**Hand-over after the visit to the university rescue-robotics group**

They search collapsed buildings in training halls and want a remotely operated tracked robot with four triangular track units. It goes in ahead of people, maps the rooms and finds victims. They and their partner teams would take about ten a year. This is a mid-priced research machine: function comes first, but the price must stay defensible.

**Getting about**
- Climb a single 150 mm step and drive up a 30° ramp, and stop and hold there.
- Turn on the spot; reach at least 0.3 m/s on the flat.
- At least 60 mm under the body.
- Stowed: no more than 1000 mm long in any position of the track units, 600 mm wide and 650 mm high.
- No more than 50 kg, so that two people can lift it.

**Seeing and finding**
- Their laser scanner goes on board: 60 × 60 × 87 mm, four M3 threads on a 40 mm square, 12 V and USB. It must stay level while the floor slopes up to 30° either way.
- The victim sensors must notice people by picture, sound, warmth and breath, and have their own light.
- The camera must get up to 750 mm above the floor, and look round through 300°, 50° down and 15° up.
- The raised camera must stay up if power fails.

**Power and safety**
- One hour's mission at a mean 250 W, from 25.2 V battery packs.
- Packs are changed between runs with hand tools, without taking other equipment off.
- One button on the robot stops all driven motion.

**Surroundings**
- Indoors, with dust, wood chips and loose rubble. Dirt must stay out of the body. No immersion.

They repair their own machines, so belts and electronics must be reachable. Choice of processes and suppliers is open.

## Design

**What the step and the ramp ask**

Adding up the pieces gives about 42 kg. A stated 38 kg would be 4 kg short, so I specify and size on 42 kg, or 412 N.

A fixed triangle meets a 150 mm step with its rounded corner and must climb on grip alone. A triangle that turns can lay a side against the riser and roll over the edge. The axle is then about 141 mm from the riser. With two thirds of the weight on one axle, that takes 275 N × 0.141 m = 39 N·m. Walking on the flat takes 206 N × 0.133 m = 27 N·m. So the triangles turn endlessly, and their tracks also run.

The 30° ramp needs 412 × 0.5 = 206 N of pull, or 103 N a side. Turning on the spot is harder, because the tracks must scrub sideways. At a friction of 0.8 a side can pull at most 0.8 × 206 = 165 N before it slips, so I size each side for that.

**Keeping the motors out of the triangles**

Motors inside the units would need slip rings, because the frames turn without end. I keep these motors in the body and send two motions out through concentric shafts. The inner shaft turns the triangle. The hollow outer shaft drives the track.

One motor turns each axle's pair of triangles, and one drives both tracks on a side. Separate motors for every motion would add four gearmotors of 0.85 kg each. The price is that front and rear tracks on a side cannot run separately. If the front belts are to stand still on their turning frames, the track motors must follow. The rear tracks then push the robot forward by 102 mm per third of a turn, which helps at a riser but needs careful control.

**Turning a pair of triangles**

All four main motors are the same 200 W, 156:1 gearmotor, giving 11 N·m steadily and 22 N·m briefly. Two 30:48 gear pairs add 2.56:1, for 27 N·m steady and 55 N·m peak at the axle. The step's 39 N·m is therefore a short effort, but 39 / 2.56 = 15.2 N·m before losses is just over the gearhead's rated 15 N·m.

A single through-shaft between the triangles would be simpler. I link the countershafts instead, where the torque is 1.6 times smaller, and each triangle gets its own final gear pair. This costs a second gearbox per axle. The second axle is the first turned round, so both use the same parts.

If one triangle takes the whole peak, its pinion sees 34.4 / 0.0225 = 1530 N. That bends the teeth at 1530 / (9.8 × 1.5 × 0.36) = about 290 MPa, so the gears are 42CrMo4. The inner shaft's six-lobed end, 10.75 mm at the root, twists at about 225 MPa before any notch effect, and is the same steel. The parts list must still call for hardened teeth and a quenched and tempered shaft.

The motor pinion's free end runs in its own bearing, so the gearhead does not carry an overhung tooth load. The spring brake's 0.14 N·m becomes 0.14 × 156 × 2.56 = 56 N·m at the triangles.

**Driving the tracks**

A 22-tooth pulley drives 28-tooth pulleys on both outer shafts. That gives 14 N·m a side, or 14 / 0.0485 = 289 N at the track before losses. The speed is 0.41 m/s.

At the motor's peak a body belt pulls 22 / 0.03335 = 660 N, against 700 N allowed with ten teeth in mesh. With only 6 % in hand, the belt maker must confirm that figure. If one unit takes a whole side's peak, its inner belt pulls 770 N over twelve teeth: a similar load per tooth, but one to test.

Inside a unit, a 56-tooth belt on two 24-tooth pulleys closes at exactly 152.4 mm, which places the driver corner. Two corners have slots with 13 mm of travel, to tighten the inner belt and the track. The cleats stand 16 mm high at a pitch of 39.5 mm, so a step's edge can catch between them.

Half the robot at 3 g on one unit bends the outer shaft at 618 N × 0.082 m / 1068 mm³ = 47 MPa, even if that shaft carries it alone.

**A flat plate between two shells**

The chassis is 714 × 310 mm with its handles, milled from 10 mm aluminium 6061 to a 6 mm floor with a raised edge. Gearboxes hang below it; track motors, drives and boards stand above. It carries the drive loads, and a 4 mm deck plate on three posts backs the feet of arm and mast, so the shells can be 3 mm ASA.

Without handles, people would lift the robot by its mast or its turning track units. So the plate runs out 55 mm at each end, round a slot of 38 × 200 mm for both hands. The handles lie about 45 mm inside the track units, and 12 mm behind the cleats when a triangle's side meets a wall. Even with the other axle up on its corners, a handle is 167 mm above the floor, so it passes over the edge of a 150 mm step. Half the robot at 3 g bends the 14 mm bar at 618 N × 200 mm / 4 / 203 mm³ = 152 MPa, and 6061 yields at about 240 MPa.

**Raising and levelling the head**

The arm is 375 mm long. Upright, it puts the camera at 349.5 + 375 + 131.5 + 1 = 857 mm. Head and wrist are about 2 kg and the plates 0.3 kg, so the level arm needs roughly 8 N·m. The 1.7 N·m gearmotor and 32:1 worm give 13 N·m even at an efficiency of 0.24.

The worm's 3.2° lead angle should hold the arm without a brake, and a hexagon on its end allows winding by hand. A spur drive would need a brake.

A wrist motor would add weight at the arm's tip. Instead, a toothed belt between equal pulleys, one fixed at the shoulder, keeps the head level. Gears of 32 and 16 teeth turn 170° of servo travel into 340° of pan. Tilt runs from 60° down to 19° up, where the head's floor nears the yoke.

The scanner has its own two-servo gimbal on a folded sheet mast, 50 mm left of centre so that it clears the raised arm at full roll.

**Making ten a year**

- Plates and housings are milled from 6061; brackets and trays are laser-cut from 5052, and the brackets are bent.
- Shells are vacuum formed with 1.5° of draft. Their rims are routed to size, because the formed wall varies.
- Track pulleys are turned and hobbed from acetal, about half the weight of aluminium.
- Hatch frames follow the shell's curved corners, so they are sintered in PA12.
- Cleats are the exception: 27 × 4 × 10 = 1080 a year justify a small injection mould. They are TPU, welded to a polyurethane belt.

Motors, servos, bearings, belts, drives, computer and sensors are bought.

**Wires and the stop circuit**

No wire enters a triangle. Three deck sockets with 20, 14 and 16 ways serve mast, arm and arm motor, so they cannot be swapped. The arm loom runs between the arm plates and up through the hollow pan shaft.

Each pack has its own fuse and two relays in series. The stop button cuts all four coils, and with them five drives and five servos. The main brakes then fall in. The servos go limp, so head and scanner may sag.

**Building and reaching inside**

Gearboxes are closed on the bench and bolted under the chassis. Electronics, track drives, shells, track units, arm, head and scanner follow; packs go in last.

A 6 mm packing between the chassis and each bearing block and pulley support draws out to let an endless belt pass. The upper shell comes off with arm and mast on it after 24 seam screws and three deck screws, but the track units hide some of the seam screws and must come off first. The packs lift out beside the folded arm after five hatch screws and two clamp screws.

**Check against the brief**

- 150 mm step: open. The motor's peak suffices, but the gearhead's maker must allow the overload, or a stronger gearhead must go in; grip and control to be tested.
- 30° ramp and turning: pull is sufficient, 289 N a side against 165 N; grip to be tested. The track brakes hold 0.14 × 156 × 28 / 22 / 0.0485 = 573 N a side, and the ramp asks 103 N. Turning will scrub hard, because the axles are 460 mm apart and the tracks only 436 mm.
- Speed: met, 0.41 m/s (at least 0.3).
- Ground clearance: met, about 70 mm (at least 60) with the units on their lowest side.
- Length: met, 899 mm (limit 1000) with corners pointing outward.
- Width and stowed height: met, 504 and 576 mm (limits 600 and 650) with the track units flat on the floor. Up on their corners it would be 654 mm high.
- Mass: met, about 42 kg by estimate (limit 50). The chassis has a lifting handle at each end, clear of the track units and of a step's edge. The mast must not serve as one.
- Scanner: mounting met; the gimbal reaches 45° in roll and 50° in pitch, for slopes of 30°. Levelling on the move is to be tested.
- Victim sensing: zoom camera, microphone, heat and CO2 sensors and two lamps are fitted; detection to be tested.
- Camera height and view: met, 857 mm; 340° round, 60° down, 19° up (asked: 750 mm, 300°, 50°, 15°).
- Camera stays up without power: to be tested under vibration. The worm should hold the arm; if it creeps, the arm motor needs a brake. The head may tilt down, which lowers the lens by 50 × sin 60° = 43 mm at most.
- One hour: met on capacity. 2 × 25.2 × 7 = 353 Wh, or 1.4 h at 250 W. Each pack feeds its own drives, so neither may carry more than 70 % of the load; the split must be measured.
- Pack change: met, with seven screws to undo.
- Stop button: met in the circuit; stopping distance to be tested.
- Dirt: seams, hatches and outer shafts are sealed, but the inner shafts have only their bushes; to be tested, and lip seals added if dust passes. Deck and charge sockets still need seals or caps. The head stays open for its sensors.
- Repair access: met, but slow. To reach the boards or change a body belt, track units must come off first.
- Price: not costed; to be worked out before release.

Weak spots remain. The gap between body and triangle plates is 10 mm, but 6 mm at the axle screws and 3 mm at the hub, so grit can jam there; if it does in rubble trials, the gap must be widened. The gearheads are rated at 15 N·m, so the 22 N·m peak must stay brief and within a short-time rating yet to be obtained. The closed body has no fan, and its temperature over a full mission must be measured.

design.py (build123d, millimetres) builds the pieces and their assembly, and ends with product, the parts list, where each made piece names the folder of its shop programs. Its other words: bodies: what moves as one, the first standing still; joins: how the copies of a body hold; joints: a tree, each at 0 in the pose drawn; couples: gears, screws, belts and cables; rolls: how it runs on the floor; order: each copy with the way it comes from, and how far; show: about six seconds of the product at work; along: threaded on before the wire is fixed; wobbles: wheels off centre; yearly: how many are made in a year; spec: the ratings, loads, sizes and flows of such a product; drives: what moves each axis; tools: tool points with their payload; harnesses: wires and cables with their ends, holds and runs, cut to length; tolerances: datums, sizes and fits that matter, by piece. Part 1 of 5:

FILE: design.py
"""Rescue robot with four triangular track units, a levelled laser scanner and a sensor head on a folding arm. The front is at -x."""

import functools
import math
from contextlib import contextmanager

from build123d import *


# ---- Standard sizes
PITCH = {2: 0.4, 2.5: 0.45, 3: 0.5, 4: 0.7, 5: 0.8, 6: 1, 8: 1.25}  # ISO 261 coarse
CLEAR = {2: 2.4, 2.5: 2.9, 3: 3.4, 4: 4.5, 5: 5.5, 6: 6.6, 8: 8.5}  # ISO 273
SINK = 2.24  # ISO 10642 head over thread
BEARINGS = {"6001": (12, 28, 8), "6804": (20, 32, 7), "6805": (25, 37, 7), "6901": (12, 24, 6), "6902": (15, 28, 7)}
KEYWAYS = {4: (2.5, 1.8, 4), 5: (3, 2.3, 5), 6: (3.5, 2.8, 6), 8: (2.5, 3.3, 5)}  # DIN 6885: depth in shaft, in hub, height of the key; 8 is the low form, for a hollow shaft
BELTS = {"H": (12.7, 0.69, 2.6, 4, 3.1), "L": (9.525, 0.38, 2.6, 3, 1.5), "T5": (5, 0.42, 1.8, 1.5, 0.6)}  # ISO 5294, DIN 7721: pitch, cord over land, groove depth, hob module, groove widening
PRESS, RUN, SLIP, LEAD_IN = 0.03, 0.05, 0.03, 0.5  # on the shaft: interference between ground faces, running play, slip play; chamfer
TURNED_PRESS = {10: 0.04, 14: 0.05, 15: 0.05, 20: 0.06, 24: 0.06, 46: 0.08}  # about twice IT8. Bushes are drawn as the fitter reams them after pressing
SNUG, SNUG_IN_PLASTIC = 0.01, 0.08  # interference of a bearing ring: k6 on the shaft, M7 in the housing; in acetal
PRESS_IN_ALUMINIUM = 0.04  # s6 in an aluminium hub's H7 bore: it still grips when warm
CLINCH_D, CLINCH_H = 4.2, 1.5  # M3 self-clinching nuts and standoffs: hole, height of the nut
SHEET = 2  # brackets and panels; the inside bend radius is one thickness

# ---- Body. Every size across the robot counts from its middle plane
WHEELBASE, AXLE_Z = 460, 141
BODY_L, BODY_W, BODY_R = 604, 310, 15
CHASSIS_Z, SEAM_T = 192, 10
CHASSIS_T, SEAM_W = 6, 17  # the floor inside the chassis's raised edge
CHASSIS_TOP, SEAM_TOP = CHASSIS_Z + CHASSIS_T, CHASSIS_Z + SEAM_T
HANDLE, HANDLE_SLOT, HANDLE_BAR, HANDLE_BEVEL = (55, 230), (38, 200), 14, 2  # the chassis runs out into a lifting handle at each end
DECK_Z, KEEL_Z, WALL = 286.5, 72.5, 3
DRAFT = 1.5
KEEL = [(225, KEEL_Z, 200), (10, 100, 400), (-205, KEEL_Z, 200)]  # x, z, radius: the arch between the axles
KEEL_R, NOSE, TAIL = 50, (-246, 248), (262, 266)  # deck chamfers: x on the deck, z on the end wall
HATCH_X, HATCH_Z, HATCH_R, HATCH_GAP = (-98, 163), 236, 25, 0.7
HATCHES = {"Battery hatch": (-1, 30), "Belt hatch": (1, 88)}  # side, y of the inner edge: the deck stays whole under the arm's motor
FRAME_T, FRAME_LAP, FRAME_LEDGE, HATCH_SCREW_INSET = 4, 10, 15, 10  # the frame under a hatch's seam
GASKET_W, GASKET_T, SQUEEZE = 5, 2, 0.5  # foam seals
STRIP_T, STRIP_H, STRIP_FOOT, STRIP_ROW, STRIP_INSET = 1.5, 22.5, 16, 12, 9
RIM_GAP, RIM_PLAY = 2 * STRIP_T, 0.2  # a seal fills the gap; the rim is routed to size inside the strips
SIDE_STRIP, SIDE_ROW, SIDE_FEET = 570, [-264, *range(-195, 196, 65), 264], [-272, -160, 0, 160, 272]
END_STRIP, END_ROW, END_FEET = 216, [-90, 0, 90], [-100, 100]
NUT_BAR_H, NUT_BAR_T = 12, 4
DECK_PLATE_T, DECK_POSTS = 4, [(-122, 99), (-178, 99), (-156, -78)]
DECK_SOCKETS = {"Mast socket": ((-229, -58), 10), "Arm socket": ((-200, 112), 7), "Motor socket": ((-152, 116), 8)}  # Micro-Fit 3.0: place, pins in a row
SOCKET_PANEL = 2.2  # the deck is spot-faced to this; Micro-Fit ears take 1.4 to 2.54
STOP_AT, CHARGE_AT, SWITCH_AT, REST_AT = (228, -95), (228, -63), (228, -35), (232, 114)
AERIAL_Y, AERIAL_Z = -122, 214.5
BATTERY, BATTERY_R, BATTERY_AT, BATTERY_PLAY, BATTERY_PROUD, BATTERY_SCREW_X = (70, 54, 96), 6, (7, -44.5), 1.5, 25, 47  # both packs stand side by side under the battery hatch
PACK_WEB = 4  # of the chassis, between the packs' windows
FOAM, FOAM_X, FOAM_SQUEEZED = (10, 112, 3), 27, 2  # two strips press the packs up against their clamp
CRADLE_FLOOR = CHASSIS_T + BATTERY_PROUD - BATTERY[2] - FOAM_SQUEEZED
CRADLE_SCREW_Y, CLAMP_SPAN, CLAMP_T = 44, 84, 4

# ---- Gearboxes and body belts: x along the robot from the axle, y up, z outward
MODULE, WHEEL_TEETH, PINION_TEETH, GEAR_W, BACKLASH = 1.5, 48, 30, 10, 0.1
GEAR_CENTRES = MODULE * (WHEEL_TEETH + PINION_TEETH) / 2
BOX_T, BOX_IN, BOX_OUT, SEAT_DEPTH = 8, 30, 74, 6  # plate, the gear room's two walls, bearing pockets
BOX_LOW, BOX_HIGH = -40, CHASSIS_Z - AXLE_Z
LONG_BOX, SHORT_BOX = (-147, 44), (89, -44)  # middles of the inboard and outboard end plates
BOX_SCREWS, BOX_DOWEL, BOX_HANGERS = (-24, 26), 3, (BOX_IN + 10, BOX_OUT - 10)
LID_WINDOW, LID_SCREWS = (215, 52, 80, 34), (169, 261)  # x, y, length, width; x
HOME_R, GEAR_HOLE = 23, 14
INNER_D, OUTER_D, SLEEVE_D, COUNTER_D, SEAL_D = 17, 25, 20, 17, 35
INNER_START, COUNTER_BEARING_W, OUTER_START, OUTER_END = BOX_IN - SEAT_DEPTH, 23.5, 76, 212
SHAFT_PULLEY_W, SHAFT_PULLEY_L, SHAFT_PULLEY_BORE, LANES, L_BELT_W = 85.5, 43, 28, (97, 117), 19
MOTOR_TEETH, SHAFT_TEETH, JOCKEY_TEETH, MOTOR_TURN = 22, 28, 14, 12  # ten teeth of each belt are in mesh: 700 N, against 660 N at the motor's peak
BLOCK_W, BLOCK_T, BLOCK_END, BLOCK_HALF, BLOCK_NOSE, NOSE_TOP = 129, 9.5, 152.5, 24, 44, 28
BLOCK_EARS, EAR_T, BLOCK_SCREWS, BLOCK_DOWELS = 47, 8, (-32, 32), (-41, 41)
PACKING_T = 6  # under each bearing block and pulley support: with it drawn out, an endless belt can be changed
TRACK_MOTOR_AT, MOUNT_W, SUPPORT_W, MOUNT_HALF, MOUNT_SCREWS = (-70, 235), 75, 130, 23, (-15, 15)
MOUNT_TRAVEL, WASHER_T = 5, {4: 0.8, 6: 1.6, 8: 1.6}  # the track motor's carriage slides to tighten the short belt; ISO 7089
BAR_AT, BAR_SECTION, BAR_DOWEL_PITCH = (-44, -7), (12, 23), 15  # the bar that makes mount and support one carriage
LUG, LUG_X, PULL_Y = (8, 8, 23), 31, -18  # its two tensioning screws, from the motor's axis
MOTOR_PCD, MOTOR_PILOT, MOTOR_SHAFT, MOTOR_SHOULDER, MOTOR_SEAT = 35, 28, 12, 9, 24  # 42 mm planetary gearhead
MOTOR_JOURNAL, DISC_BORE, BEARING_FLOAT = [(23, 1), (20 + SNUG, 7)], 16, 0.5  # the free end of its pinion or pulley runs in a 6804 bearing, so that no load overhangs the gearhead
JOCKEY_AT, JOCKEY_SCREWS, JOCKEY_L = (105, 238), (-9, 9), 22

# ---- Track unit: x right and y toward the driver corner as seen from outside, z outward
DRIVER_R, IDLER_R = 152.4, 144
PLATE_T, PLATE_R, PLATE_CORNER, POCKET_DEPTH = 5, 152, 30, 3
INNER_PLATE_W, OUTER_PLATE_W = 165, 243
SLOT_W, SPOKE_SLOT, CROSS_SLOTS, EDGE_GROOVE = 10, (80, 70), [(51, 86), (68.5, 140)], (93.5, 221)  # distance from the hub, length
POCKET_EDGE, SPOKE_W, HUB_LAND = 81.5, 25, 38
AXLE_D, AXLE_HEAD, AXLE_SEAT, AXLE_SEAT_DEPTH, AXLE_TRAVEL = 12, 15.5, 17.5, 2, 15
HUB_D, HUB_FLANGE, HUB_FLANGE_T, HUB_PCD, HUB_W = 28, 62, 7, 50, 231
LOBES, LOBE_D, LOBE_ROOT, LOBE_GROOVE = 6, 14, 10.8, 4.4
PULLEY_TEETH, HUB_TEETH, PULLEY_W, PULLEY_L = 24, 24, 198, 40
RING_D, RING_BORE, RING_T, RING_PCD = 104, 58, 3, 73
WINDOW_D, WINDOW_PCD, CROWN_PCD, CROWN_L, UNIT_LANE = 18, 57, 42, 25, 184
HUB_PULLEY_L, HUB_KEY_W, CLIP_W = 28.5, 181.5, 195.5
TRACK_W, TRACK_T = 38.1, 3  # H150
CLEATS, CLEAT_T, CLEAT_REACH, CLEAT_FOOT = 27, 10, 67, 19
FRONT_TURN, REAR_TURN = -0.9, -119.05  # as seen from the left

# ---- Shoulder and arm: about the shoulder axis, in the worm's plane
SHOULDER_AT, ARM_RISE, ARM_SWING = (-143, 58, 349.5), 0.4, 120
WORM_MODULE, WORM_WHEEL_TEETH, WORM_D, WORM_L, WORM_WHEEL_W = 1.25, 32, 22.4, 26, 12  # DIN 3976; the housing is packed with polyglycol worm gear grease
WORM_CENTRES, WORM_LEAD = (WORM_MODULE * WORM_WHEEL_TEETH + WORM_D) / 2, math.pi * WORM_MODULE
WORM_ANGLE = math.degrees(math.atan(WORM_MODULE / WORM_D))
HOUSING_X, HOUSING_Y, HOUSING_R, HOUSING_LOW, CAVITY = (-37, 39.5), (-21, 22), 28.5, -58, (-22, 12)
BARREL_R, BOSS_R, HOUSING_WEB, HOUSING_BLEND, FOOT_T, FOOT_SLOTS, FOOT_SLOT_W = 20, 27, -11.5, 2, 6, (-27.5, 27.5), 6
COVER_D, COVER_T, CAP_PCD, ADAPTER_D, ADAPTER_L, ADAPTER_SCREWS = 46, 7, 33, 54, 15, (16, 40)
KEY_TURN, SHOULDER_KEYS, SHOULDER_KEY_L = 60, {0: -8.5, 90: -5}, 32  # the first keyway above the arm's line; each key's angle and y
HOUSING_FEET = [(x, y) for x in (-26, 20) for y in (-7, 16)]
ARM_BASE_SCREWS = [(x, y) for x in (-22, 24) for y in (-27, 28)]
ARM_L, ARM_H, ARM_T, ARM_Y, ARM_GAP = 375, 40, 4, 29, 33.5
ARM_SLOTS, ARM_SLOT, ARM_SLOT_START, ARM_SLOT_PITCH, ARM_PCD = 19, (24, 8), 40.5, 16, 25
TIP_SLOT_X, TIP_SLOT_TRAVEL, TIP_SEAT, TIP_DEPTH = 365.5, 20.5, 12, 1.5
ARM_PULLEY_TEETH, ARM_PULLEY_L, NECK_D, NECK_L, END_PLAY = 20, 12, 20, 21, 0.25
THRUST_D, THRUST_PLAY = 23, 0.1  # the arm bush's nose, and the play at each of its ends

# ---- Wrist and yoke: about the wrist axis, in the pan shaft's plane
WRIST_Y, PAN_X, PAN_TURN = 54, 2.5, 8
WRIST_X, WRIST_SIDES, WRIST_LOW, WRIST_TOP, PLATFORM_T, SEAT_TOP = (-22, 23), (-8.75, 12.25), -20, 27, 6, 48
WIRE_GROOVE = 7, 8.5  # x of its floor, width
PLATFORM_SCREWS = [(-16, 8.2), (18.5, 7), (18.5, -4)]
PAN_TEETH, SERVO_TEETH, PAN_GEAR_W, SERVO_BEARING = 16, 32, 9, -87
PAN_GEAR_Z, PAN_FLANGE_Z, YOKE_Z, YOKE_T, PAN_PCD, PAN_BORE = 50, 67, 74, 5, 22, 8
WIRE_BUSH = 12, 15, 1.5  # its hole in the yoke, and the diameter and depth of its flange's recess
TILT_AT, TILT_TURN = (-33, 131.5), -5.6
YOKE_HALF, CHEEK_T, CHEEK_W, CHEEK_LEAN, CHEEK_SCREWS, TILT_PCD = 67, 4, 26.5, 30, (-10, 0, 10), 20

# ---- Head: about the tilt axis
HEAD_FRONT, HEAD_REAR, HEAD_LOW, HEAD_HIGH, HEAD_HALF, HEAD_CHAMFER = -50, 118, -32, 67, 61, 21
VISOR, SIDE_T, SIDE_RIM, FACE_T = (-67, 60, 44), 8, 7, 6
FACE_SCREWS, ROOF_SCREWS, FLOOR_SCREWS = (-20, 55), (-30, 25, 80), (-30, 25, 80)
SPACER_SCREWS, SPACER_L = [(x, z) for x in (-27, 47) for z in (-9, 9)], 30
CAMERA_AT, TOP_LAMP_AT, LOW_LAMP_AT, RANGER_AT, SONAR_AT = (-28, 1), (6, 41.5), (35, -4), (-30, 31), (7, 1)  # y, z on the face
MIC_AT, SWEEP_AT, HEAT_WINDOW, HEAT_EYE_DROP = (-30, 52), (-36, 31, 44.5), (38, 10), 21  # the heat sensor hangs under its servo and turns close behind the window
CAMERA_SCREWS = [(x, CAMERA_AT[0] + y) for x in (-25, 30) for y in (-15, 15)]
FACE_LEADS, LEAD_BUSH = [TOP_LAMP_AT, LOW_LAMP_AT, RANGER_AT], (7, 10, 1.5)
HEAD_IMU_X = 25
HEAD_GROMMET, ROOF_GROMMET, CO2_AT = (8, 10), (72, 14), (72, 24)

# ---- Scanner mast and gimbal: about the roll axis; front bracket: in the robot's frame
ROLL_AT, PITCH_RISE, PITCH_TURN = (-169.5, -50, 417.5), 79, 3  # so far left that the scanner clears the raised arm at full roll
MAST_W, MAST_TOP, MAST_STEP, MAST_UPPER, MAST_LOWER, MAST_FOOT, MAST_SEAM = 32, 21, -79.5, (-7, 20), (-30, 44), 16, 6.5
SHELF_Z, IMU_X, IMU = -108.5, 1.5, (58, 58, 22)
CROSS_Z, CROSS_HALF, CROSS_W, FORK_W, PIVOT_GAP = 30.5, 25, 24, 30, 4
CRADLE_HALF, CRADLE_L, CRADLE_LOW, SCANNER_X, SCANNER_SCREWS = 35, 80, -16.5, -6.5, 40
BRACKET_X, BRACKET_TOP, BRACKET_KNEE, BRACKET_LEAN, BRACKET_LEG, BRACKET_W = -280, 409, 366, 38, -239, 48
WING_W, WING_TURN, BRACKET_SCREWS = 19, 45, [(-227, -15), (-227, 15)]
SERVO, SERVO_AXIS, SERVO_DOWN, SERVO_EARS, HORN_Z, HORN_PCD = (40, 20, 34), 10, 26.5, (48, 10), 17, 16  # standard servo case

# ---- Electronics
TRAY_LIFT, BOARD_LIFT, BOARD_T, BOARD_R = 12, 6, 1.6, 2
TRAY_TOP = CHASSIS_TOP + TRAY_LIFT + SHEET
SEAT_POSTS = [(x, y) for x in (104, 142) for y in (-77, 77)]
TRAY_POSTS = [(x, y) for x in (192, 268) for y in (-77, 77)]
DRIVE, DRIVE_SCREWS, DRIVE_AT, ARM_DRIVE_AT = (46, 66, 16), 58, (123, 36), (-236, 109)
BOARDS = {"Relay board": (68, 164), "Power board": (56, 164), "Control board": (88, 52), "Head board": (50, 96)}
BOARD_AT = {"Relay board": (186, 0), "Power board": (252, 0), "Control board": (-239, -110)}
COMPUTER_AT, COMPUTER, RADIO_AT, RADIO, VIDEO_AT, VIDEO = (-227, 0), (102, 142), (242.5, -110), (64, 48, 22), (234, 110), (60, 44, 20)


# ================================================================ Drawing aids

X, Y, Z = Vector(1, 0, 0), Vector(0, 1, 0), Vector(0, 0, 1)
CUT = Mode.SUBTRACT
STANDING, HANGING = (Align.CENTER, Align.CENTER, Align.MIN), (Align.CENTER, Align.CENTER, Align.MAX)


def tan(angle):
    return math.tan(math.radians(angle))


def tight(d):
    return d + TURNED_PRESS[d]


def housing_d(size, interference=SNUG):
    return round(BEARINGS[size][1] - interference, 2)


def polar(radius, angle, centre=(0, 0)):
    return centre[0] + radius * math.cos(math.radians(angle)), centre[1] + radius * math.sin(math.radians(angle))


def circle_of(count, pcd, start=0, centre=(0, 0)):
    return [polar(pcd / 2, start + 360 * k / count, centre) for k in range(count)]


def corners(length, width, centre=(0, 0)):
    return [(centre[0] + i * length / 2, centre[1] + j * width / 2) for i in (-1, 1) for j in (-1, 1)]


def twice(points):
    """The points, and the same half a turn round the robot's upright axis."""
    return [*points, *((-x, -y) for x, y in points)]


def at_x(x, points):
    return [(x, y, z) for y, z in points]


def at_y(y, points):
    return [(x, y, z) for x, z in points]


def at_z(z, points):
    return [(x, y, z) for x, y in points]


def aim(point, out=Z, across=None):
    """The place at a point whose z axis is out."""
    return Location(Plane(point, x_dir=across or (Y if abs(out.X) > 0.01 and abs(out.Y) < 0.01 else X if abs(out.X) < 0.01 else Z), z_dir=out))


def side_plane(y):
    """x right and z up at that y; it extrudes toward -y."""
    return Plane.XZ.offset(-y)


def outline(*points):
    """A polygon; a point's third number is the radius of that corner."""
    spans = []
    for before, here, after in zip(points[-1:] + points[:-1], points, points[1:] + points[:1]):
        p, radius = Vector(*here[:2]), sum(here[2:])
        a, b = ((Vector(*q[:2]) - p).normalized() for q in (before, after))
        half = math.radians(a.get_angle(b)) / 2
        spans.append((p + a * (radius / math.tan(half)), p + (a + b).normalized() * (radius / math.sin(half) - radius), p + b * (radius / math.tan(half))) if radius else (p,))
    edges = []
    for span, following in zip(spans, spans[1:] + spans[:1]):
        if len(span) == 3:
            edges.append(Edge.make_three_point_arc(*span))
        if (span[-1] - following[0]).length > 1e-6:
            edges.append(Edge.make_line(span[-1], following[0]))
    return facing_up(Face(Wire(edges)))


def facing_up(face):
    return face if face.normal_at().Z > 0 else -face


def folded(*points, t=SHEET):
    """The section of a bent sheet whose middle runs through the points."""
    p = [Vector(*q) for q in points]
    ways = [(b - a).normalized() for a, b in zip(p, p[1:])]
    left, right = [], []
    for here, a, b in zip(p, ways[:1] + ways, ways + ways[-1:]):
        mitre, turn = Z.cross(a + b) * (t / 2 / (1 + a.dot(b))), a.cross(b).Z
        radii = (0, 0) if abs(turn) < 1e-9 else (t, 2 * t) if turn > 0 else (2 * t, t)
        left.append((here.X + mitre.X, here.Y + mitre.Y, radii[0]))
        right.append((here.X - mitre.X, here.Y - mitre.Y, radii[1]))
    return outline(*left, *right[::-1])


def flange(middle, outward, inside, width, angle, shape):
    """Bends a flange from a sheet's edge toward its inside face. The shape has x along the edge and y from the end of the bend."""
    root = Plane(middle, x_dir=outward.cross(inside), z_dir=inside)
    hinge = Axis(root.origin + inside * SHEET, root.x_dir)
    revolve(root * Face(Wire.make_polygon(at_y(0, [(-width / 2, 0), (width / 2, 0), (width / 2, -SHEET), (-width / 2, -SHEET)]))), hinge, angle)
    extrude((root * shape).rotate(hinge, angle), -SHEET)


def lathe(outside, inside=(), edge=LEAD_IN, start=0):
    """The half section of a turned piece, from (diameter, length) steps along z. The last bore runs to the end; outer corners are chamfered."""
    length = sum(l for _, l in outside)
    inside = [*inside[:-1], (inside[-1], length - sum(l for _, l in inside[:-1]))] if inside else [(0, length)]
    loop = []
    for steps, way in ((outside, 1), (inside, -1)):
        z, line = start, []
        for d, l in steps:
            line += [Vector(d / 2, z), Vector(d / 2, z + l)]
            z += l
        loop += line[::way]
    points = []
    for a, p, b in zip(loop[-1:] + loop[:-1], loop, loop[1:] + loop[:1]):
        size = min(edge, 0.4 * (a - p).length, 0.4 * (b - p).length)
        chamfered = p.X > 0 and size > 0.15 and (p - a).cross(b - p).Z > 0
        points += [p + (q - p).normalized() * size for q in (a, b)] if chamfered else [p]
    return Plane.XZ * Face(Wire.make_polygon(points))


def block(x, y, z, mode=Mode.ADD):
    with Locations((min(x), min(y), min(z))):
        Box(abs(x[1] - x[0]), abs(y[1] - y[0]), abs(z[1] - z[0]), align=Align.MIN, mode=mode)


def pad(length, width, radius, z, height, centre=(0, 0), mode=Mode.ADD):
    a, b, c, d = corners(length, width, centre)
    extrude(Pos(0, 0, z) * outline(*((*p, radius) for p in (a, c, d, b))), height, mode=mode)


def boss(points, d, height, out=Z):
    with Locations(*[aim(p, out) for p in points]):
        Cylinder(d / 2, height, align=STANDING)


def drill(points, d, depth, out=Z, sink=0):
    """Holes that enter at the points, on a face that looks toward out; sink is the diameter of a 90 degree mouth."""
    with Locations(*[aim(p, out) for p in points]):
        Cylinder(d / 2, depth, align=HANGING, mode=CUT)
        if sink:
            Cone(d / 2, sink / 2, (sink - d) / 2, align=HANGING, mode=CUT)


def seat(points, d, depth, out=Z):
    drill(points, d, depth, out, d + 2 * LEAD_IN)


def countersink(points, thread, depth, out=Z):
    drill(points, CLEAR[thread], depth, out, SINK * thread)


def tap(points, thread, depth, out=Z):
    """Blind tapped holes; the core is drilled three pitches deeper."""
    drill(points, thread - PITCH[thread], depth + 3 * PITCH[thread], out)
    drill(points, thread, depth, out)


def keyseat(d, z, width, length, angle=0):
    """A shaft's keyway at that angle from +x, with its middle at z."""
    with BuildSketch(Plane.YZ.offset(d / 2 - KEYWAYS[width][0]), mode=Mode.PRIVATE) as slot:
        with Locations((0, z)):
            SlotOverall(length, width, rotation=90)
    extrude(Rot(0, 0, angle) * slot.sketch, width, mode=CUT)


def keyway(d, width, z):
    """A hub's keyway toward +x."""
    block((0, d / 2 + KEYWAYS[width][1]), (-width / 2, width / 2), z, CUT)


def tooth_gaps(module, count, shift=0, backlash=BACKLASH, tip=None, turn=0):
    """The ring that a 20 degree hob takes from a blank; it leaves a tooth at the angle turn."""
    pitch = module * count / 2
    base, root, top = pitch * math.cos(math.radians(20)), pitch + (shift - 1.25) * module, (tip or pitch + module) + 0.1
    involute = lambda r: math.sqrt(max(r * r / base**2 - 1, 0)) - math.acos(min(base / r, 1))
    half = lambda r: math.degrees((module * (math.pi / 2 + 2 * shift * tan(20)) - backlash) / 2 / pitch + involute(pitch) - involute(r))
    edges = []
    for k in range(count):
        a = turn + 360 * k / count
        rising, falling = ([polar(r, a + way * half(r)) for r in (root, (root + top) / 2, top)] for way in (-1, 1))
        edges += [Edge.make_three_point_arc(*rising), Edge.make_line(rising[2], falling[2]), Edge.make_three_point_arc(*falling[::-1]), Edge.make_three_point_arc(falling[0], polar(root, a + 180 / count), polar(root, a + 360 / count - half(root)))]
    return Face(Wire.make_circle(top + 2), [Wire(edges)])


def gear_d(count, module=MODULE):
    return module * (count + 2)


def pitch_r(kind, count):
    return BELTS[kind][0] * count / 2 / math.pi


def pulley_d(kind, count):
    return round(2 * (pitch_r(kind, count) - BELTS[kind][1]), 2)


def pulley_shift(kind, count):
    depth, module = BELTS[kind][2:4]
    return round((pulley_d(kind, count) / 2 - depth) / module - count / 2 + 1.25, 2)


def grooves(kind, count, z, length):
    """A timing pulley's grooves, one of them toward +x."""
    module, widening = BELTS[kind][3:]
    extrude(Pos(0, 0, z) * tooth_gaps(module, count, pulley_shift(kind, count), widening, pulley_d(kind, count) / 2, 180 / count), length, mode=CUT)


class Loop:
    """A belt's pitch line, anticlockwise round pulleys (x, y, teeth). It starts where it leaves the first one, which has a groove at the angle turn."""

    def __init__(self, kind, *pulleys, turn=0):
        self.kind, self.turn, self.wheels = kind, turn, [((x, y), pitch_r(kind, count)) for x, y, count in pulleys]
        pairs = list(zip(self.wheels, self.wheels[1:] + self.wheels[:1]))
        self.normals = [math.degrees(math.atan2(b[1] - a[1], b[0] - a[0]) - math.acos((r - s) / math.dist(a, b))) for (a, r), (b, s) in pairs]
        self.legs = [(a, r, b, s, n, math.sqrt(math.dist(a, b) ** 2 - (r - s) ** 2), (m - n) % 360) for ((a, r), (b, s)), n, m in zip(pairs, self.normals, self.normals[1:] + self.normals[:1])]
        self.length = sum(span + math.radians(wrap) * s for _, _, _, s, _, span, wrap in self.legs)
        self.teeth = round(self.length / BELTS[kind][0])

    def at(self, along, out=0):
        """The point so far along and so far outside the pitch line, and the angle that is outward there."""
        along %= self.length
        for a, r, b, s, normal, span, wrap in self.legs:
            if along < span:
                return polar(along, normal + 90, polar(r + out, normal, a)), normal
            turn = math.degrees((along - span) / s)
            if turn <= wrap + 1e-6:
                return polar(s + out, normal + turn, b), normal + turn
            along -= span + math.radians(wrap) * s

    def face(self, out):
        edges = []
        for a, r, b, s, normal, _, wrap in self.legs:
            arc = [polar(s + out, normal + wrap * k / 2, b) for k in range(3)]
            edges += [Edge.make_line(polar(r + out, normal, a), arc[0]), Edge.make_three_point_arc(*arc)]
        return facing_up(Face(Wire(edges)))

    def first_tooth(self):
        """How far along the tooth lies that sits in that groove."""
        return math.radians(self.turn - self.normals[0]) * self.wheels[0][1]

    def groove(self, index):
        """The angle at which that pulley has a belt tooth in it."""
        centre, radius = self.wheels[index]
        spots = [self.at(self.first_tooth() + k * self.length / self.teeth) for k in range(self.teeth)]
        point, normal = min(spots, key=lambda spot: math.dist(spot[0], centre))
        ahead = Vector(*polar(1, normal + 90)).dot(Vector(*point) - Vector(*centre))
        return normal + math.degrees(ahead / radius)


UNIT_CORNERS = [polar(IDLER_R, 210), polar(IDLER_R, 330), polar(DRIVER_R, 90)]  # sliding idler, fixed idler, driver
UNIT_LOOP = Loop("L", (0, 0, HUB_TEETH), (0, DRIVER_R, HUB_TEETH))
TRACK_WHEELS = [(*p, PULLEY_TEETH) for p in UNIT_CORNERS]
TRACK_LOOP = Loop("H", *TRACK_WHEELS, turn=UNIT_LOOP.groove(1) - Loop("H", *TRACK_WHEELS).groove(2))
SHORT_LOOP = Loop("L", (*TRACK_MOTOR_AT, MOTOR_TEETH), (-WHEELBASE / 2, AXLE_Z, SHAFT_TEETH), turn=MOTOR_TURN)
LONG_LOOP = Loop("L", (*TRACK_MOTOR_AT, MOTOR_TEETH), (WHEELBASE / 2, AXLE_Z, SHAFT_TEETH), (*JOCKEY_AT, JOCKEY_TEETH), turn=MOTOR_TURN)
ARM_LOOP = Loop("T5", (0, 0, ARM_PULLEY_TEETH), (ARM_L, 0, ARM_PULLEY_TEETH))
TRACK_BACK = TRACK_T - BELTS["H"][1]

AL, AL_SHEET, AL_HARD = "aluminium 6061-T6", "aluminium 5052-H32", "aluminium 7075-T6"
ALLOY, STAINLESS = "alloy steel 42CrMo4", "stainless steel 303"
BRASS, BRONZE, ACETAL = "brass C360", "phosphor bronze", "acetal (POM)"
GREY, BLACK, LILAC, IVORY = "#9a9d9e anodised aluminium", "#262626 anodised aluminium", "#827fab plastic", "#b4b6a0 plastic"
PIECES = {}


def named(function):
    return function.__name__.removeprefix("make_").replace("_", " ").capitalize()


def made(material, finish=GREY, **more):
    """Enters a piece that the shop makes in the parts list."""

    def enter(function):
        PIECES[named(function)] = {"folder": function.__name__.removeprefix("make_"), "material": material, "finish": finish, **more}
        return function

    return enter


def bought(what, material, finish, grams, **more):
    """Enters a bought unit, or one part of it, in the parts list."""

    def enter(function):
        PIECES[named(function)] = {"bought": what, "material": material, "finish": finish, "grams": grams, **more}
        return function

    return enter


def threads(points, d, depth, out=Z, male=False, pitch=None):
    return [{"male": male, "d": d, "pitch": pitch or PITCH[d], "from": list(p), "to": list(Vector(p) - out * depth)} for p in points]


# ================================================================ Chassis and shells

TUB_RIM, SHELL_RIM, UNDER_DECK = CHASSIS_Z - RIM_GAP, SEAM_TOP + RIM_GAP, DECK_Z - WALL
RIM_X, RIM_Y = BODY_L / 2 - STRIP_T, BODY_W / 2 - STRIP_T
SCREW_ROW = Pos(0, STRIP_T, RIM_GAP) * Rot(-DRAFT, 0, 0) * Pos(0, 0, STRIP_ROW - RIM_GAP)  # on a shell's outside, from the chassis's edge
ROW_GRIP = STRIP_T + STRIP_ROW * tan(DRAFT)  # from there to a screw's head
STRIP_FEET = twice([(x, BODY_W / 2 - STRIP_INSET) for x in SIDE_FEET] + [(BODY_L / 2 - STRIP_INSET, y) for y in END_FEET])
HANGERS, HANGER_PINS = ([(axle + x, -w) for axle, ends in ((WHEELBASE / 2, LONG_BOX), (-WHEELBASE / 2, SHORT_BOX)) for x in ends for w in row] for row in (BOX_HANGERS, [(BOX_IN + BOX_OUT) / 2]))
BLOCK_HANGERS, BLOCK_PINS = ([(axle + x, -BLOCK_W - BLOCK_T / 2) for axle in (-WHEELBASE / 2, WHEELBASE / 2) for x in row] for row in (BLOCK_SCREWS, BLOCK_DOWELS))
MOUNT_FEET, SUPPORT_FEET = ([(TRACK_MOTOR_AT[0] + x, -w - BOX_T / 2) for x in MOUNT_SCREWS] for w in (MOUNT_W, SUPPORT_W))
LUG_FEET = [(TRACK_MOTOR_AT[0] + LUG_X, -w - BOX_T / 2) for w in (MOUNT_W, SUPPORT_W)]
CRADLE_SCREWS, CLAMP_POSTS = corners(2 * BATTERY_SCREW_X, 2 * CRADLE_SCREW_Y, BATTERY_AT), circle_of(2, CLAMP_SPAN, 0, BATTERY_AT)
JOCKEY_FEET = [(JOCKEY_AT[0] + x, -SUPPORT_W - BOX_T / 2) for x in JOCKEY_SCREWS]
MAST_FEET = [(ROLL_AT[0] + x + way * 10, ROLL_AT[1] + y) for x, way in zip(MAST_LOWER, (-1, 1)) for y in (-9, 9)]
DECK_SCREWS = [*MAST_FEET, *BRACKET_SCREWS, *((SHOULDER_AT[0] + x, SHOULDER_AT[1] + y) for x, y in ARM_BASE_SCREWS)]
PACK_SPOTS = circle_of(2, BATTERY[1] + 2 * BATTERY_PLAY + PACK_WEB, -90, BATTERY_AT)
CHASSIS_WINDOWS = [  # x, y, length, width
    (79, -LANES[1], 314, 22), (143, LANES[0], 180, 22),  # belts
    (65.5, 40, 21, 60), (65.5, -40, 21, 60), (183, 0, 190, 32), (109, 47, 46, 46),  # motor and sensor leads
    LID_WINDOW, (-LID_WINDOW[0], *LID_WINDOW[1:]),  # for greasing the gears
]


@made(AL)
def make_chassis():
    end, tip, half, bevel = BODY_L / 2, BODY_L / 2 + HANDLE[0], HANDLE[1] / 2, HANDLE_BEVEL
    right = [(end, -BODY_W / 2, BODY_R + STRIP_T), (end, -half, 6), (tip, -half, 15), (tip, half, 15), (end, half, 6), (end, BODY_W / 2, BODY_R + STRIP_T)]
    side = [(tip - bevel, 0), (tip, bevel), (tip, SEAM_T - bevel), (tip - bevel, SEAM_T)]
    with BuildPart() as chassis:
        extrude(outline(*right, *((-x, -y, r) for x, y, r in right)), SEAM_T)
        extrude(Plane.XZ * outline(*side, *((-x, z) for x, z in side[::-1])), BODY_W, both=True, mode=Mode.INTERSECT)  # bevels the handles' outer edges
        for way in (-1, 1):
            pad(*HANDLE_SLOT, 8, 0, SEAM_T, (way * (tip - HANDLE_BAR - HANDLE_SLOT[0] / 2), 0), CUT)
        chamfer([e for e in chassis.edges() if abs(e.center().X) < tip - HANDLE_BAR + 1 and abs(e.center().Y) < half - 1 and abs(e.center().Z - SEAM_T / 2) > 1], bevel)  # the slots' edges
        pad(BODY_L - 2 * SEAM_W, BODY_W - 2 * SEAM_W + 1, 9, CHASSIS_T, SEAM_T, mode=CUT)
        with BuildSketch():
            for x, y, length, width in CHASSIS_WINDOWS:
                with Locations(*twice([(x, y)])):
                    RectangleRounded(length, width, 6)
            with Locations(*twice(MOUNT_FEET + SUPPORT_FEET)):
                SlotCenterToCenter(MOUNT_TRAVEL, CLEAR[4])
        extrude(amount=CHASSIS_T, mode=CUT)
        for spot in PACK_SPOTS:
            pad(BATTERY[0] + 2 * BATTERY_PLAY, BATTERY[1] + 2 * BATTERY_PLAY, BATTERY_R + BATTERY_PLAY, 0, CHASSIS_T, spot, CUT)
        drill(at_z(SEAM_T, STRIP_FEET + CRADLE_SCREWS + CLAMP_POSTS + twice(HANGER_PINS)), 4, SEAM_T)
        drill(at_z(CHASSIS_T, twice(BLOCK_HANGERS + BLOCK_PINS)), 5, CHASSIS_T)
        drill(at_z(CHASSIS_T, twice(SEAT_POSTS + TRAY_POSTS) + [p for x in LID_SCREWS for p in corners(2 * x, 2 * LID_WINDOW[1])]), 3, CHASSIS_T)
        drill(at_z(CHASSIS_T, twice(HANGERS)), CLEAR[4], CHASSIS_T)
        countersink(at_z(0, twice(JOCKEY_FEET + LUG_FEET) + DECK_POSTS), 4, CHASSIS_T, -Z)
    return chassis.part


@functools.cache
def hull(upper, inset=0, past=0):
    """The solid form of the upper shell or the tub, inset from its outside, and running past its rim."""
    rim, way = (SHELL_RIM, 1) if upper else (TUB_RIM, -1)
    start, end = rim - way * 30, rim + way * 150
    lean = lambda z: (z - rim) * way * tan(DRAFT)
    if upper:
        crown = [(RIM_X - lean(TAIL[1]), TAIL[1], BODY_R + 3), (TAIL[0], DECK_Z, BODY_R + 3), (NOSE[0], DECK_Z, BODY_R + 3), (lean(NOSE[1]) - RIM_X, NOSE[1], BODY_R + 3)]
    else:
        crown = [(RIM_X - lean(KEEL_Z), KEEL_Z, KEEL_R), *KEEL, (lean(KEEL_Z) - RIM_X, KEEL_Z, KEEL_R)]
    with BuildPart() as form:
        with BuildSketch(Plane.XZ):
            add(outline((lean(start) - RIM_X, start), (RIM_X - lean(start), start), *crown))
            if inset:
                offset(amount=-inset)
        extrude(amount=BODY_W, both=True)
        section = [(side * (RIM_Y - inset - lean(z)), z) for side, z in ((-1, start), (1, start), (1, end), (-1, end))]
        extrude(Plane.YZ * outline(*section), BODY_L, both=True, mode=Mode.INTERSECT)
        fillet([e for e in form.edges() if abs(e.center().Y) > BODY_W / 4 and (e.center().Z - rim) * way > -10], BODY_R - inset)
        split(bisect_by=Plane.XY.offset(rim - way * past), keep=Keep.TOP if upper else Keep.BOTTOM)
    return form.part


def rim_outline(inset):
    a, b, c, d = corners(2 * (RIM_X - inset), 2 * (RIM_Y - inset))
    return outline(*((*p, BODY_R - inset) for p in (a, c, d, b)))


def finish_rim(z):
    """The rim's outside is routed to size, whatever the formed wall's thickness, and drilled for the row of screws at z."""
    extrude(Pos(0, 0, z) * (rim_outline(-WALL) - rim_outline(RIM_PLAY)), STRIP_H, both=True, mode=CUT)
    for way in (-1, 1):
        drill([(x, way * RIM_Y, z) for x in SIDE_ROW], 5, 2 * WALL, Y * way)
        drill([(way * RIM_X, y, z) for y in END_ROW], 5, 2 * WALL, X * way)


def hatch_outline(gap):
    front, rear, low = HATCH_X[0] + gap, HATCH_X[1] - gap, HATCH_Z + gap
    return outline((front, DECK_Z + 20), (front, low, HATCH_R - gap), (rear, low, HATCH_R - gap), (rear, DECK_Z + 20))


def through_sides(face, lean):
    """The side view of an opening, taken through both side walls square to each."""
    way = Vector(0, 1, tan(lean))
    half = Solid.extrude(Pos(way * -10) * (side_plane(-RIM_Y) * face), way * (RIM_Y + 10))
    return half + half.mirror(Plane.XZ)


def hatch_plan(name, gap):
    (way, edge), front, rear = HATCHES[name], HATCH_X[0] + gap, HATCH_X[1] - gap
    return outline((front, way * BODY_W), (front, edge + way * gap, HATCH_R - gap), (rear, edge + way * gap, HATCH_R - gap), (rear, way * BODY_W))


def opening(name, gap):
    """The room inside a hatch's seam, less a gap all round."""
    return through_sides(hatch_outline(gap), -DRAFT) & Solid.extrude(hatch_plan(name, gap), Z * (DECK_Z + 10))


def hatch_screws(name):
    way, edge = HATCHES[name]
    rows = [way * 115] + [edge - HATCH_R] * (way < 0)
    return [(sum(HATCH_X) / 2, edge + way * HATCH_SCREW_INSET), *((x, y) for x in (HATCH_X[0] + HATCH_SCREW_INSET, HATCH_X[1] - HATCH_SCREW_INSET) for y in rows)]


def skin(name, depths, gaps):
    """What lies between two depths under the upper shell's outside, and between two distances inside a hatch's seam."""
    return (hull(True, depths[0]) & (opening(name, gaps[0]) - opening(name, gaps[1]))) - hull(True, depths[1])


def nose_outline(grow=0, top=NOSE_TOP):
    half = BLOCK_NOSE / 2 + grow
    return outline((-half, top + grow, 2 + grow), (-half, -half, half), (half, -half, half), (half, top + grow, 2 + grow))


def shaft_notch(x):
    return Pos(x, AXLE_Z) * nose_outline(GASKET_T - SQUEEZE, BOX_HIGH + CHASSIS_T)


def socket_window(pins, play=0.2):
    a, b, c, d = corners(10 + play, 3 * pins + 4 + play)
    return outline(*((*p, 2.2) for p in (a, c, d, b)))


def socket_spot_face(pins):
    return socket_window(pins, 6)


@made("ASA", LILAC)
def make_tub():
    with BuildPart() as tub:
        add(hull(False))
        add(hull(False, WALL, 5), mode=CUT)
        for x in (-WHEELBASE / 2, WHEELBASE / 2):  # the tub rises past the bearing blocks
            add(through_sides(shaft_notch(x), DRAFT), mode=CUT)
        finish_rim(CHASSIS_Z - STRIP_ROW)
    return tub.part


@made("ASA", LILAC)
def make_upper_shell():
    with BuildPart() as shell:
        add(hull(True))
        add(hull(True, WALL, 5), mode=CUT)
        for name in HATCHES:
            add(opening(name, 0), mode=CUT)
        finish_rim(SEAM_TOP + STRIP_ROW)
        drill(at_z(DECK_Z, DECK_SCREWS), 5, WALL)
        drill(at_z(DECK_Z, DECK_POSTS), 9, WALL)  # with these screws and the seam's out, the shell lifts off with arm and mast on it
        drill(at_z(DECK_Z, [CHARGE_AT]), 8.2, WALL)
        for centre, pins in DECK_SOCKETS.values():
            extrude(Pos(*centre, DECK_Z) * socket_window(pins), -WALL, mode=CUT)
            extrude(Pos(*centre, DECK_Z) * socket_spot_face(pins), SOCKET_PANEL - WALL, mode=CUT)
        drill(at_z(DECK_Z, [STOP_AT, SWITCH_AT]), 16.2, WALL)
        drill(at_z(DECK_Z, [REST_AT]), CLEAR[6], WALL)
        drill([(RIM_X, AERIAL_Y, AERIAL_Z)], 6.5, 2 * WALL, X)  # SMA bulkhead
    return shell.part


def hatch(name):
    with BuildPart() as lid:
        add(hull(True))
        add(hull(True, WALL, 5), mode=CUT)
        add(opening(name, HATCH_GAP), mode=Mode.INTERSECT)
        countersink(at_z(DECK_Z, hatch_screws(name)), 3, WALL)
    return lid.part


@made("ASA", LILAC)
def make_battery_hatch():
    return hatch("Battery hatch")


@made("ASA", LILAC)
def make_belt_hatch():
    return hatch("Belt hatch")


GASKET_FLOOR = WALL + GASKET_T - SQUEEZE


def hatch_frame(name):
    """It is glued under the seam, and carries the gasket and the inserts."""
    with BuildPart() as frame:
        add(skin(name, (WALL, WALL + FRAME_T), (-FRAME_LAP, FRAME_LEDGE)))
        add(skin(name, (0, GASKET_FLOOR), (0, GASKET_W + 2 * HATCH_GAP)), mode=CUT)
        drill(at_z(UNDER_DECK, hatch_screws(name)), 4, FRAME_T)
    return frame.part


@made("PA12", "black plastic")
def make_battery_hatch_frame():
    return hatch_frame("Battery hatch")


@made("PA12", "black plastic")
def make_belt_hatch_frame():
    return hatch_frame("Belt hatch")


def strip(length, row, feet):
    """An angle whose outside corner is the x axis: the foot lies on the chassis, the upright outside the shell."""
    middle = STRIP_T / 2
    with BuildPart() as angle:
        extrude(Plane.YZ * folded((STRIP_FOOT, middle), (middle, middle), (middle, STRIP_H), t=STRIP_T), length / 2, both=True)
        for way in (-1, 1):
            end = way * length / 2
            extrude(Plane.XZ * outline((end, STRIP_H - 12), (end, STRIP_H), (end - way * 12, STRIP_H)), 2 * STRIP_T, both=True, mode=CUT)
        drill([(x, 0, STRIP_ROW) for x in row], CLEAR[4], STRIP_T, -Y)
        drill([(x, STRIP_INSET, STRIP_T) for x in feet], CLEAR[4], STRIP_T)
    return angle.part


@made(AL_SHEET)
def make_side_strip():
    return strip(SIDE_STRIP, SIDE_ROW, SIDE_FEET)


@made(AL_SHEET)
def make_end_strip():
    return strip(END_STRIP, END_ROW, END_FEET)


def nut_bar(row):
    with BuildPart() as bar:
        pad(row[-1] - row[0] + 14, NUT_BAR_H, 2, 0, NUT_BAR_T)
        drill([(x, 0, NUT_BAR_T) for x in row], 4, NUT_BAR_T)
    return bar.part


@made(AL_SHEET, "aluminium")
def make_side_nut_bar():
    return nut_bar(SIDE_ROW[1:-1])


@made(AL_SHEET, "aluminium")
def make_end_nut_bar():
    return nut_bar(END_ROW)


@made(AL_SHEET, "aluminium")
def make_nut_plate():
    return nut_bar([0])


@made(AL_SHEET, "aluminium")
def make_deck_plate():  # carries arm and mast under the shell
    back = HATCH_X[0] - FRAME_LAP - 1
    with BuildPart() as plate:
        right = [(back, 106, 5), (-132, 106, 5), (-132, 97, 3), (-170, 97, 3), (-170, 106, 5), (-186, 106, 6), (-186, 26, 6), (-235, 26, 6)]
        left = [(-235, -26, 6), (-217, -26, 6), (-217, -67, 6), (-165, -67, 6), (-165, -86, 6), (-147, -86, 6), (-147, -67, 6), (back, -67, 5)]
        extrude(outline(*right, *left), DECK_PLATE_T)
        pad(50, 60, 8, 0, DECK_PLATE_T, (-160, -18), CUT)
        drill(at_z(DECK_PLATE_T, DECK_SCREWS), 4, DECK_PLATE_T)
        countersink(at_z(DECK_PLATE_T, DECK_POSTS), 4, DECK_PLATE_T)
    return plate.part


@made(AL, "aluminium")
def make_deck_post():
    height = UNDER_DECK - DECK_PLATE_T - CHASSIS_TOP
    with BuildPart() as post:
        revolve(lathe([(12, height)]))
        tap([(0, 0, height)], 4, 14)
        tap([(0, 0, 0)], 4, 14, -Z)
    return post.part


@made(AL_SHEET, "aluminium")
def make_battery_cradle():  # hangs under the chassis
    wall, floor, half = BATTERY[0] / 2 + 3, CRADLE_FLOOR, FOAM[1] / 2
    lip = BATTERY_SCREW_X + 7
    with BuildPart() as cradle:
        extrude(Plane.XZ * folded((-lip, -1), (-wall, -1), (-wall, floor - 1), (wall, floor - 1), (wall, -1), (lip, -1)), half, both=True)
        drill(at_z(0, corners(2 * BATTERY_SCREW_X, 2 * CRADLE_SCREW_Y)), CLEAR[4], SHEET)
        pad(40, 84, 8, floor - SHEET, SHEET, mode=CUT)
    return cradle.part


@made(AL_SHEET, "aluminium")
def make_battery_clamp():  # a cross, with an arm on each pack
    with BuildPart() as clamp:
        pad(CLAMP_SPAN + 10, 14, 4, 0, CLAMP_T)
        pad(14, 80, 4, 0, CLAMP_T)
        fillet([e for e in clamp.edges().filter_by(Axis.Z) if e.center().length < 14], 3)
        drill(at_z(CLAMP_T, circle_of(2, CLAMP_SPAN)), CLEAR[4], CLAMP_T)
    return clamp.part


def board_holes(name, centre=(0, 0)):
    return corners(BOARDS[name][0] - 9, BOARDS[name][1] - 9, centre)


def lugs(size, centre=(0, 0)):
    return circle_of(2, size[0] + 9, 0, centre)


def computer_holes(centre=(0, 0)):
    return corners(COMPUTER[0] - 8, COMPUTER[1] - 8, centre)


SEAT_NUTS = [p for way in (-1, 1) for p in circle_of(2, DRIVE_SCREWS, 90, (DRIVE_AT[0], way * DRIVE_AT[1]))]
REAR_NUTS, REAR_STANDOFFS = lugs(RADIO, RADIO_AT) + lugs(VIDEO, VIDEO_AT), [p for name in ("Relay board", "Power board") for p in board_holes(name, BOARD_AT[name])]
FRONT_NUTS, FRONT_STANDOFFS = computer_holes(COMPUTER_AT) + circle_of(2, DRIVE_SCREWS, 0, ARM_DRIVE_AT), board_holes("Control board", BOARD_AT["Control board"])


def tray(shape, posts, clinched, windows):
    with BuildPart() as plate:
        extrude(shape, SHEET)
        drill(at_z(SHEET, posts), CLEAR[3], SHEET)
        drill(at_z(SHEET, clinched), CLINCH_D, SHEET)
        for centre, length, width in windows:
            pad(length, width, 6, 0, SHEET, centre, CUT)
    return plate.part


@made(AL_SHEET, "aluminium")
def make_drive_seat():
    return tray(outline((98, -83, 4), (148, -83, 4), (148, 83, 4), (98, 83, 4)), SEAT_POSTS, SEAT_NUTS, [])


@made(AL_SHEET, "aluminium")
def make_rear_tray():
    shape = outline((150, -84, 4), (202, -84, 4), (202, -136, 4), (283, -136, 4), (283, 134, 4), (195, 134, 4), (195, 84, 4), (150, 84, 4))
    return tray(shape, TRAY_POSTS, REAR_NUTS + REAR_STANDOFFS, [(BOARD_AT["Relay board"], 50, 130), (BOARD_AT["Power board"], 40, 130)])


@made(AL_SHEET, "aluminium")
def make_front_tray():
    shape = outline((-283, -137, 4), (-195, -137, 4), (-195, -83, 2), (-172, -83, 4), (-172, 82, 4), (-202, 82, 2), (-202, 134, 4), (-283, 134, 4))
    return tray(shape, [(-x, y) for x, y in TRAY_POSTS], FRONT_NUTS + FRONT_STANDOFFS, [(COMPUTER_AT, 76, 116)])


def board(name):
    with BuildPart() as laminate:
        pad(*BOARDS[name], BOARD_R, 0, BOARD_T)
        drill(at_z(BOARD_T, board_holes(name)), 3.2, BOARD_T)
    return laminate.part


@made("FR4", "green plastic")
def make_relay_board():
    return board("Relay board")


@made("FR4", "green plastic")
def make_power_board():
    return board("Power board")


@made("FR4", "green plastic")
def make_control_board():
    return board("Control board")


@made("FR4", "green plastic")
def make_head_board():
    return board("Head board")


# ================================================================ Gearboxes and body belts

ROOM = BOX_OUT - BOX_IN
WHEEL_W, WHEEL_L = BOX_OUT - 30.2, 30  # where the output gear starts on the inner shaft, and its length
PINION_L = MOTOR_SEAT + 0.5

def box_plate(ends, inner):
    """A gearbox's inner or outer side plate; the long box also takes the motor, its pinion's bearing and the home sensor."""
    way, long = math.copysign(1, ends[0]), ends == LONG_BOX
    counter, motor = (way * GEAR_CENTRES, 0), (2 * way * GEAR_CENTRES, 0)
    face, out = (BOX_T, Z) if inner else (0, -Z)
    with BuildPart() as plate:
        block((min(ends) - BOX_T / 2, max(ends) + BOX_T / 2), (BOX_LOW, BOX_HIGH), (0, BOX_T))
        near, far = way * 14, ends[0] - way * 8
        pockets = [(near, far, 24, BOX_HIGH - 5), (near, far, BOX_LOW + 4, -22), (-way * 23, ends[1] + way * 7, BOX_LOW + 4, BOX_HIGH - 5)]
        for a, b, low, high in pockets + [(way * 78, way * 95, -17, 19)] * (long and not inner):
            pad(abs(b - a), high - low, 5.5, 3 * inner, BOX_T - 3, ((a + b) / 2, (low + high) / 2), CUT)
        size, depth = ("6902", BOX_IN - COUNTER_BEARING_W) if inner else ("6901", SEAT_DEPTH)
        drill(at_z(BOX_T, [counter]), BEARINGS[size][1] - 4, BOX_T)
        seat(at_z(face, [counter]), housing_d(size), depth, out)
        size = "6902" if inner else "6805"
        drill([(0, 0, BOX_T)], BEARINGS[size][1] - 4, BOX_T)
        seat([(0, 0, BOX_T)], housing_d(size), SEAT_DEPTH)
        countersink([(x, y, BOX_T - face) for x in ends for y in BOX_SCREWS], 4, BOX_T, -out)
        drill([(x, BOX_DOWEL, face) for x in ends], 4, BOX_T, out, 4.6)
        if long and inner:
            seat(at_z(0, [motor]), MOTOR_PILOT, BOX_T, -Z)
            countersink(at_z(BOX_T, circle_of(4, MOTOR_PCD, 45, motor)), 4, BOX_T)
            drill([(0, HOME_R, BOX_T)], 8, BOX_T)
        elif long:
            drill(at_z(BOX_T, [motor]), BEARINGS["6804"][1] - 4, BOX_T)
            seat(at_z(0, [motor]), BEARINGS["6804"][1], SEAT_DEPTH + BEARING_FLOAT, -Z)  # H7: the bearing floats, and puts no thrust on the gearhead
    return plate.part


@made(AL, "aluminium")
def make_long_inner_wall():
    return box_plate(LONG_BOX, True)


@made(AL, "aluminium")
def make_long_outer_wall():
    return box_plate(LONG_BOX, False)


@made(AL, "aluminium")
def make_short_inner_wall():
    return box_plate(SHORT_BOX, True)


@made(AL, "aluminium")
def make_short_outer_wall():
    return box_plate(SHORT_BOX, False)


@made(AL, "aluminium")
def make_gearbox_end():
    with BuildPart() as plate:
        block((-BOX_T / 2, BOX_T / 2), (BOX_LOW, BOX_HIGH), (0, ROOM))
        for z, out in ((0, -Z), (ROOM, Z)):
            tap([(0, y, z) for y in BOX_SCREWS], 4, 10, out)
            drill([(0, BOX_DOWEL, z)], 4, 7, out, 4.6)
        tap([(0, BOX_HIGH, w - BOX_IN) for w in BOX_HANGERS], 4, 16, Y)
        drill([(0, BOX_HIGH, ROOM / 2)], 4, 7, Y, 4.6)  # a dowel lines the gearbox up on the chassis
        tap([(0, BOX_LOW, w - BOX_IN) for w in BOX_HANGERS], 3, 8, -Y)
    return plate.part


def box_floor(ends):
    span = abs(ends[1] - ends[0])
    with BuildPart() as floor:
        pad(span + BOX_T + 2, ROOM + 2 * BOX_T, 2, 0, SHEET)
        drill(at_z(SHEET, corners(span, BOX_HANGERS[1] - BOX_HANGERS[0])), CLEAR[3], SHEET)
    return floor.part


@made(AL_SHEET, "aluminium")
def make_long_gearbox_floor():
    return box_floor(LONG_BOX)


@made(AL_SHEET, "aluminium")
def make_short_gearbox_floor():
    return box_floor(SHORT_BOX)


@made(AL_SHEET, "aluminium")
def make_gearbox_cover():
    with BuildPart() as cover:
        pad(LID_WINDOW[2] + 23, LID_WINDOW[3] + 6, 4, 0, SHEET)
        drill([(x - LID_WINDOW[0], 0, SHEET) for x in LID_SCREWS], CLEAR[3], SHEET)
    return cover.part


def lobes(play=0):
    """The six-lobed section of the inner shaft's and the countershaft's end."""
    with BuildSketch(mode=Mode.PRIVATE) as section:
        Circle((LOBE_D - play) / 2)
        with PolarLocations((LOBE_ROOT + LOBE_GROOVE) / 2, LOBES, 180 / LOBES):
            Circle((LOBE_GROOVE + play) / 2, mode=CUT)
    return section.sketch


LOBE_L = OUTER_PLATE_W + PLATE_T - HUB_W
INNER_STEPS = [(15 + SNUG, 7), (INNER_D + PRESS, WHEEL_W + WHEEL_L - INNER_START - 7), (INNER_D - RUN, HUB_W - WHEEL_W - WHEEL_L), (LOBE_D - RUN, LOBE_L)]


@made(ALLOY, "steel")
def make_inner_shaft():
    with BuildPart() as shaft:
        revolve(lathe(INNER_STEPS[:-1]))
        extrude(Pos(0, 0, HUB_W - INNER_START) * lobes(RUN), LOBE_L)
        keyseat(INNER_D, WHEEL_W + WHEEL_L / 2 - INNER_START, 6, 28)
    return shaft.part


OUTER_KEY = 8, 22
OUTER_SEATS = OUTER_D + SNUG, SHAFT_PULLEY_BORE + PRESS_IN_ALUMINIUM, OUTER_D - SLIP  # what is pressed on slides freely up to its own seat


@made(ALLOY, "steel")
def make_outer_shaft():
    length, (journal, pulley, tail) = OUTER_END - OUTER_START, OUTER_SEATS
    steps = [(journal, 7), (27.5, 0.8), (31, SHAFT_PULLEY_W - OUTER_START - 7.8), (pulley, BLOCK_W - SHAFT_PULLEY_W), (journal, 7), (24.5, 2), (tail, OUTER_END - BLOCK_W - 9)]
    with BuildPart() as shaft:  # the groove takes a DIN 471 circlip
        revolve(lathe(steps, [(SLEEVE_D, 14), (17.5, length - 28), SLEEVE_D]))
        revolve(lathe([(OUTER_D + 1, 1.3)], [23.9], 0, CLIP_W - OUTER_START - 0.1), mode=CUT)
        for d, w in ((SHAFT_PULLEY_BORE, SHAFT_PULLEY_W + SHAFT_PULLEY_L / 2), (OUTER_D, HUB_KEY_W)):
            keyseat(d, w - OUTER_START, *OUTER_KEY)
    return shaft.part


@made(BRONZE, "bronze")
def make_shaft_bush():  # held by retaining compound, so that it does not swell the ground seats
    with BuildPart() as bush:
        revolve(lathe([(24, 2), (SLEEVE_D - SLIP, 13)], [INNER_D], 0.3))
    return bush.part


SPLINE_END = BOX_IN - BOX_T
COUNTER_STEPS = [(15 + SNUG, COUNTER_BEARING_W + 7 - SPLINE_END), (COUNTER_D + PRESS, BOX_OUT - COUNTER_BEARING_W - 7), (12 + SNUG, SEAT_DEPTH)]


@made(ALLOY, "steel")
def make_countershaft():
    with BuildPart() as shaft:
        revolve(lathe(COUNTER_STEPS, edge=0.3, start=SPLINE_END))
        extrude(Pos(0, 0, 1) * lobes(RUN), SPLINE_END - 1)
        keyseat(COUNTER_D, BOX_OUT - 13, 5, 20)
    return shaft.part


@made(ALLOY, "blackened steel")
def make_coupling():  # it floats on the two splines, between the shafts' shoulders
    half = SPLINE_END - 0.2
    with BuildPart() as sleeve:
        revolve(lathe([(22, 2 * half)], start=-half))
        extrude(lobes(), half, both=True, mode=CUT)
    return sleeve.part


@made(ALLOY, "steel")
def make_output_gear():
    with BuildPart() as gear:
        revolve(lathe([(30, WHEEL_L - GEAR_W - 1), (gear_d(WHEEL_TEETH), GEAR_W), (28, 1)], [INNER_D]))
        extrude(tooth_gaps(MODULE, WHEEL_TEETH), WHEEL_L, mode=CUT)
        keyway(INNER_D, 6, (0, WHEEL_L))
        drill(at_z(WHEEL_L, circle_of(6, 2 * HOME_R)[1:]), GEAR_HOLE, WHEEL_L)  # the missing hole is the home mark
    return gear.part


@made(ALLOY, "steel")
def make_compound_gear():
    length = ROOM - 2
    with BuildPart() as gear:
        revolve(lathe([(gear_d(WHEEL_TEETH), GEAR_W), (30, length - 2 * GEAR_W), (gear_d(PINION_TEETH), GEAR_W)], [COUNTER_D]))
        extrude(tooth_gaps(MODULE, WHEEL_TEETH), GEAR_W, mode=CUT)
        extrude(Pos(0, 0, length - GEAR_W) * tooth_gaps(MODULE, PINION_TEETH), GEAR_W, mode=CUT)
        keyway(COUNTER_D, 5, (0, length))
        drill(at_z(0, circle_of(6, 2 * HOME_R)), GEAR_HOLE, GEAR_W, -Z)
    return gear.part


def pinion(bore, key, hub_end=PINION_L, journal=()):
    with BuildPart() as gear:
        revolve(lathe([(gear_d(PINION_TEETH), GEAR_W), (bore + 12, hub_end - GEAR_W), *journal], [(bore, PINION_L), DISC_BORE] if journal else [bore]))
        extrude(tooth_gaps(MODULE, PINION_TEETH), GEAR_W, mode=CUT)
        keyway(bore, key, (0, PINION_L))
    return gear.part
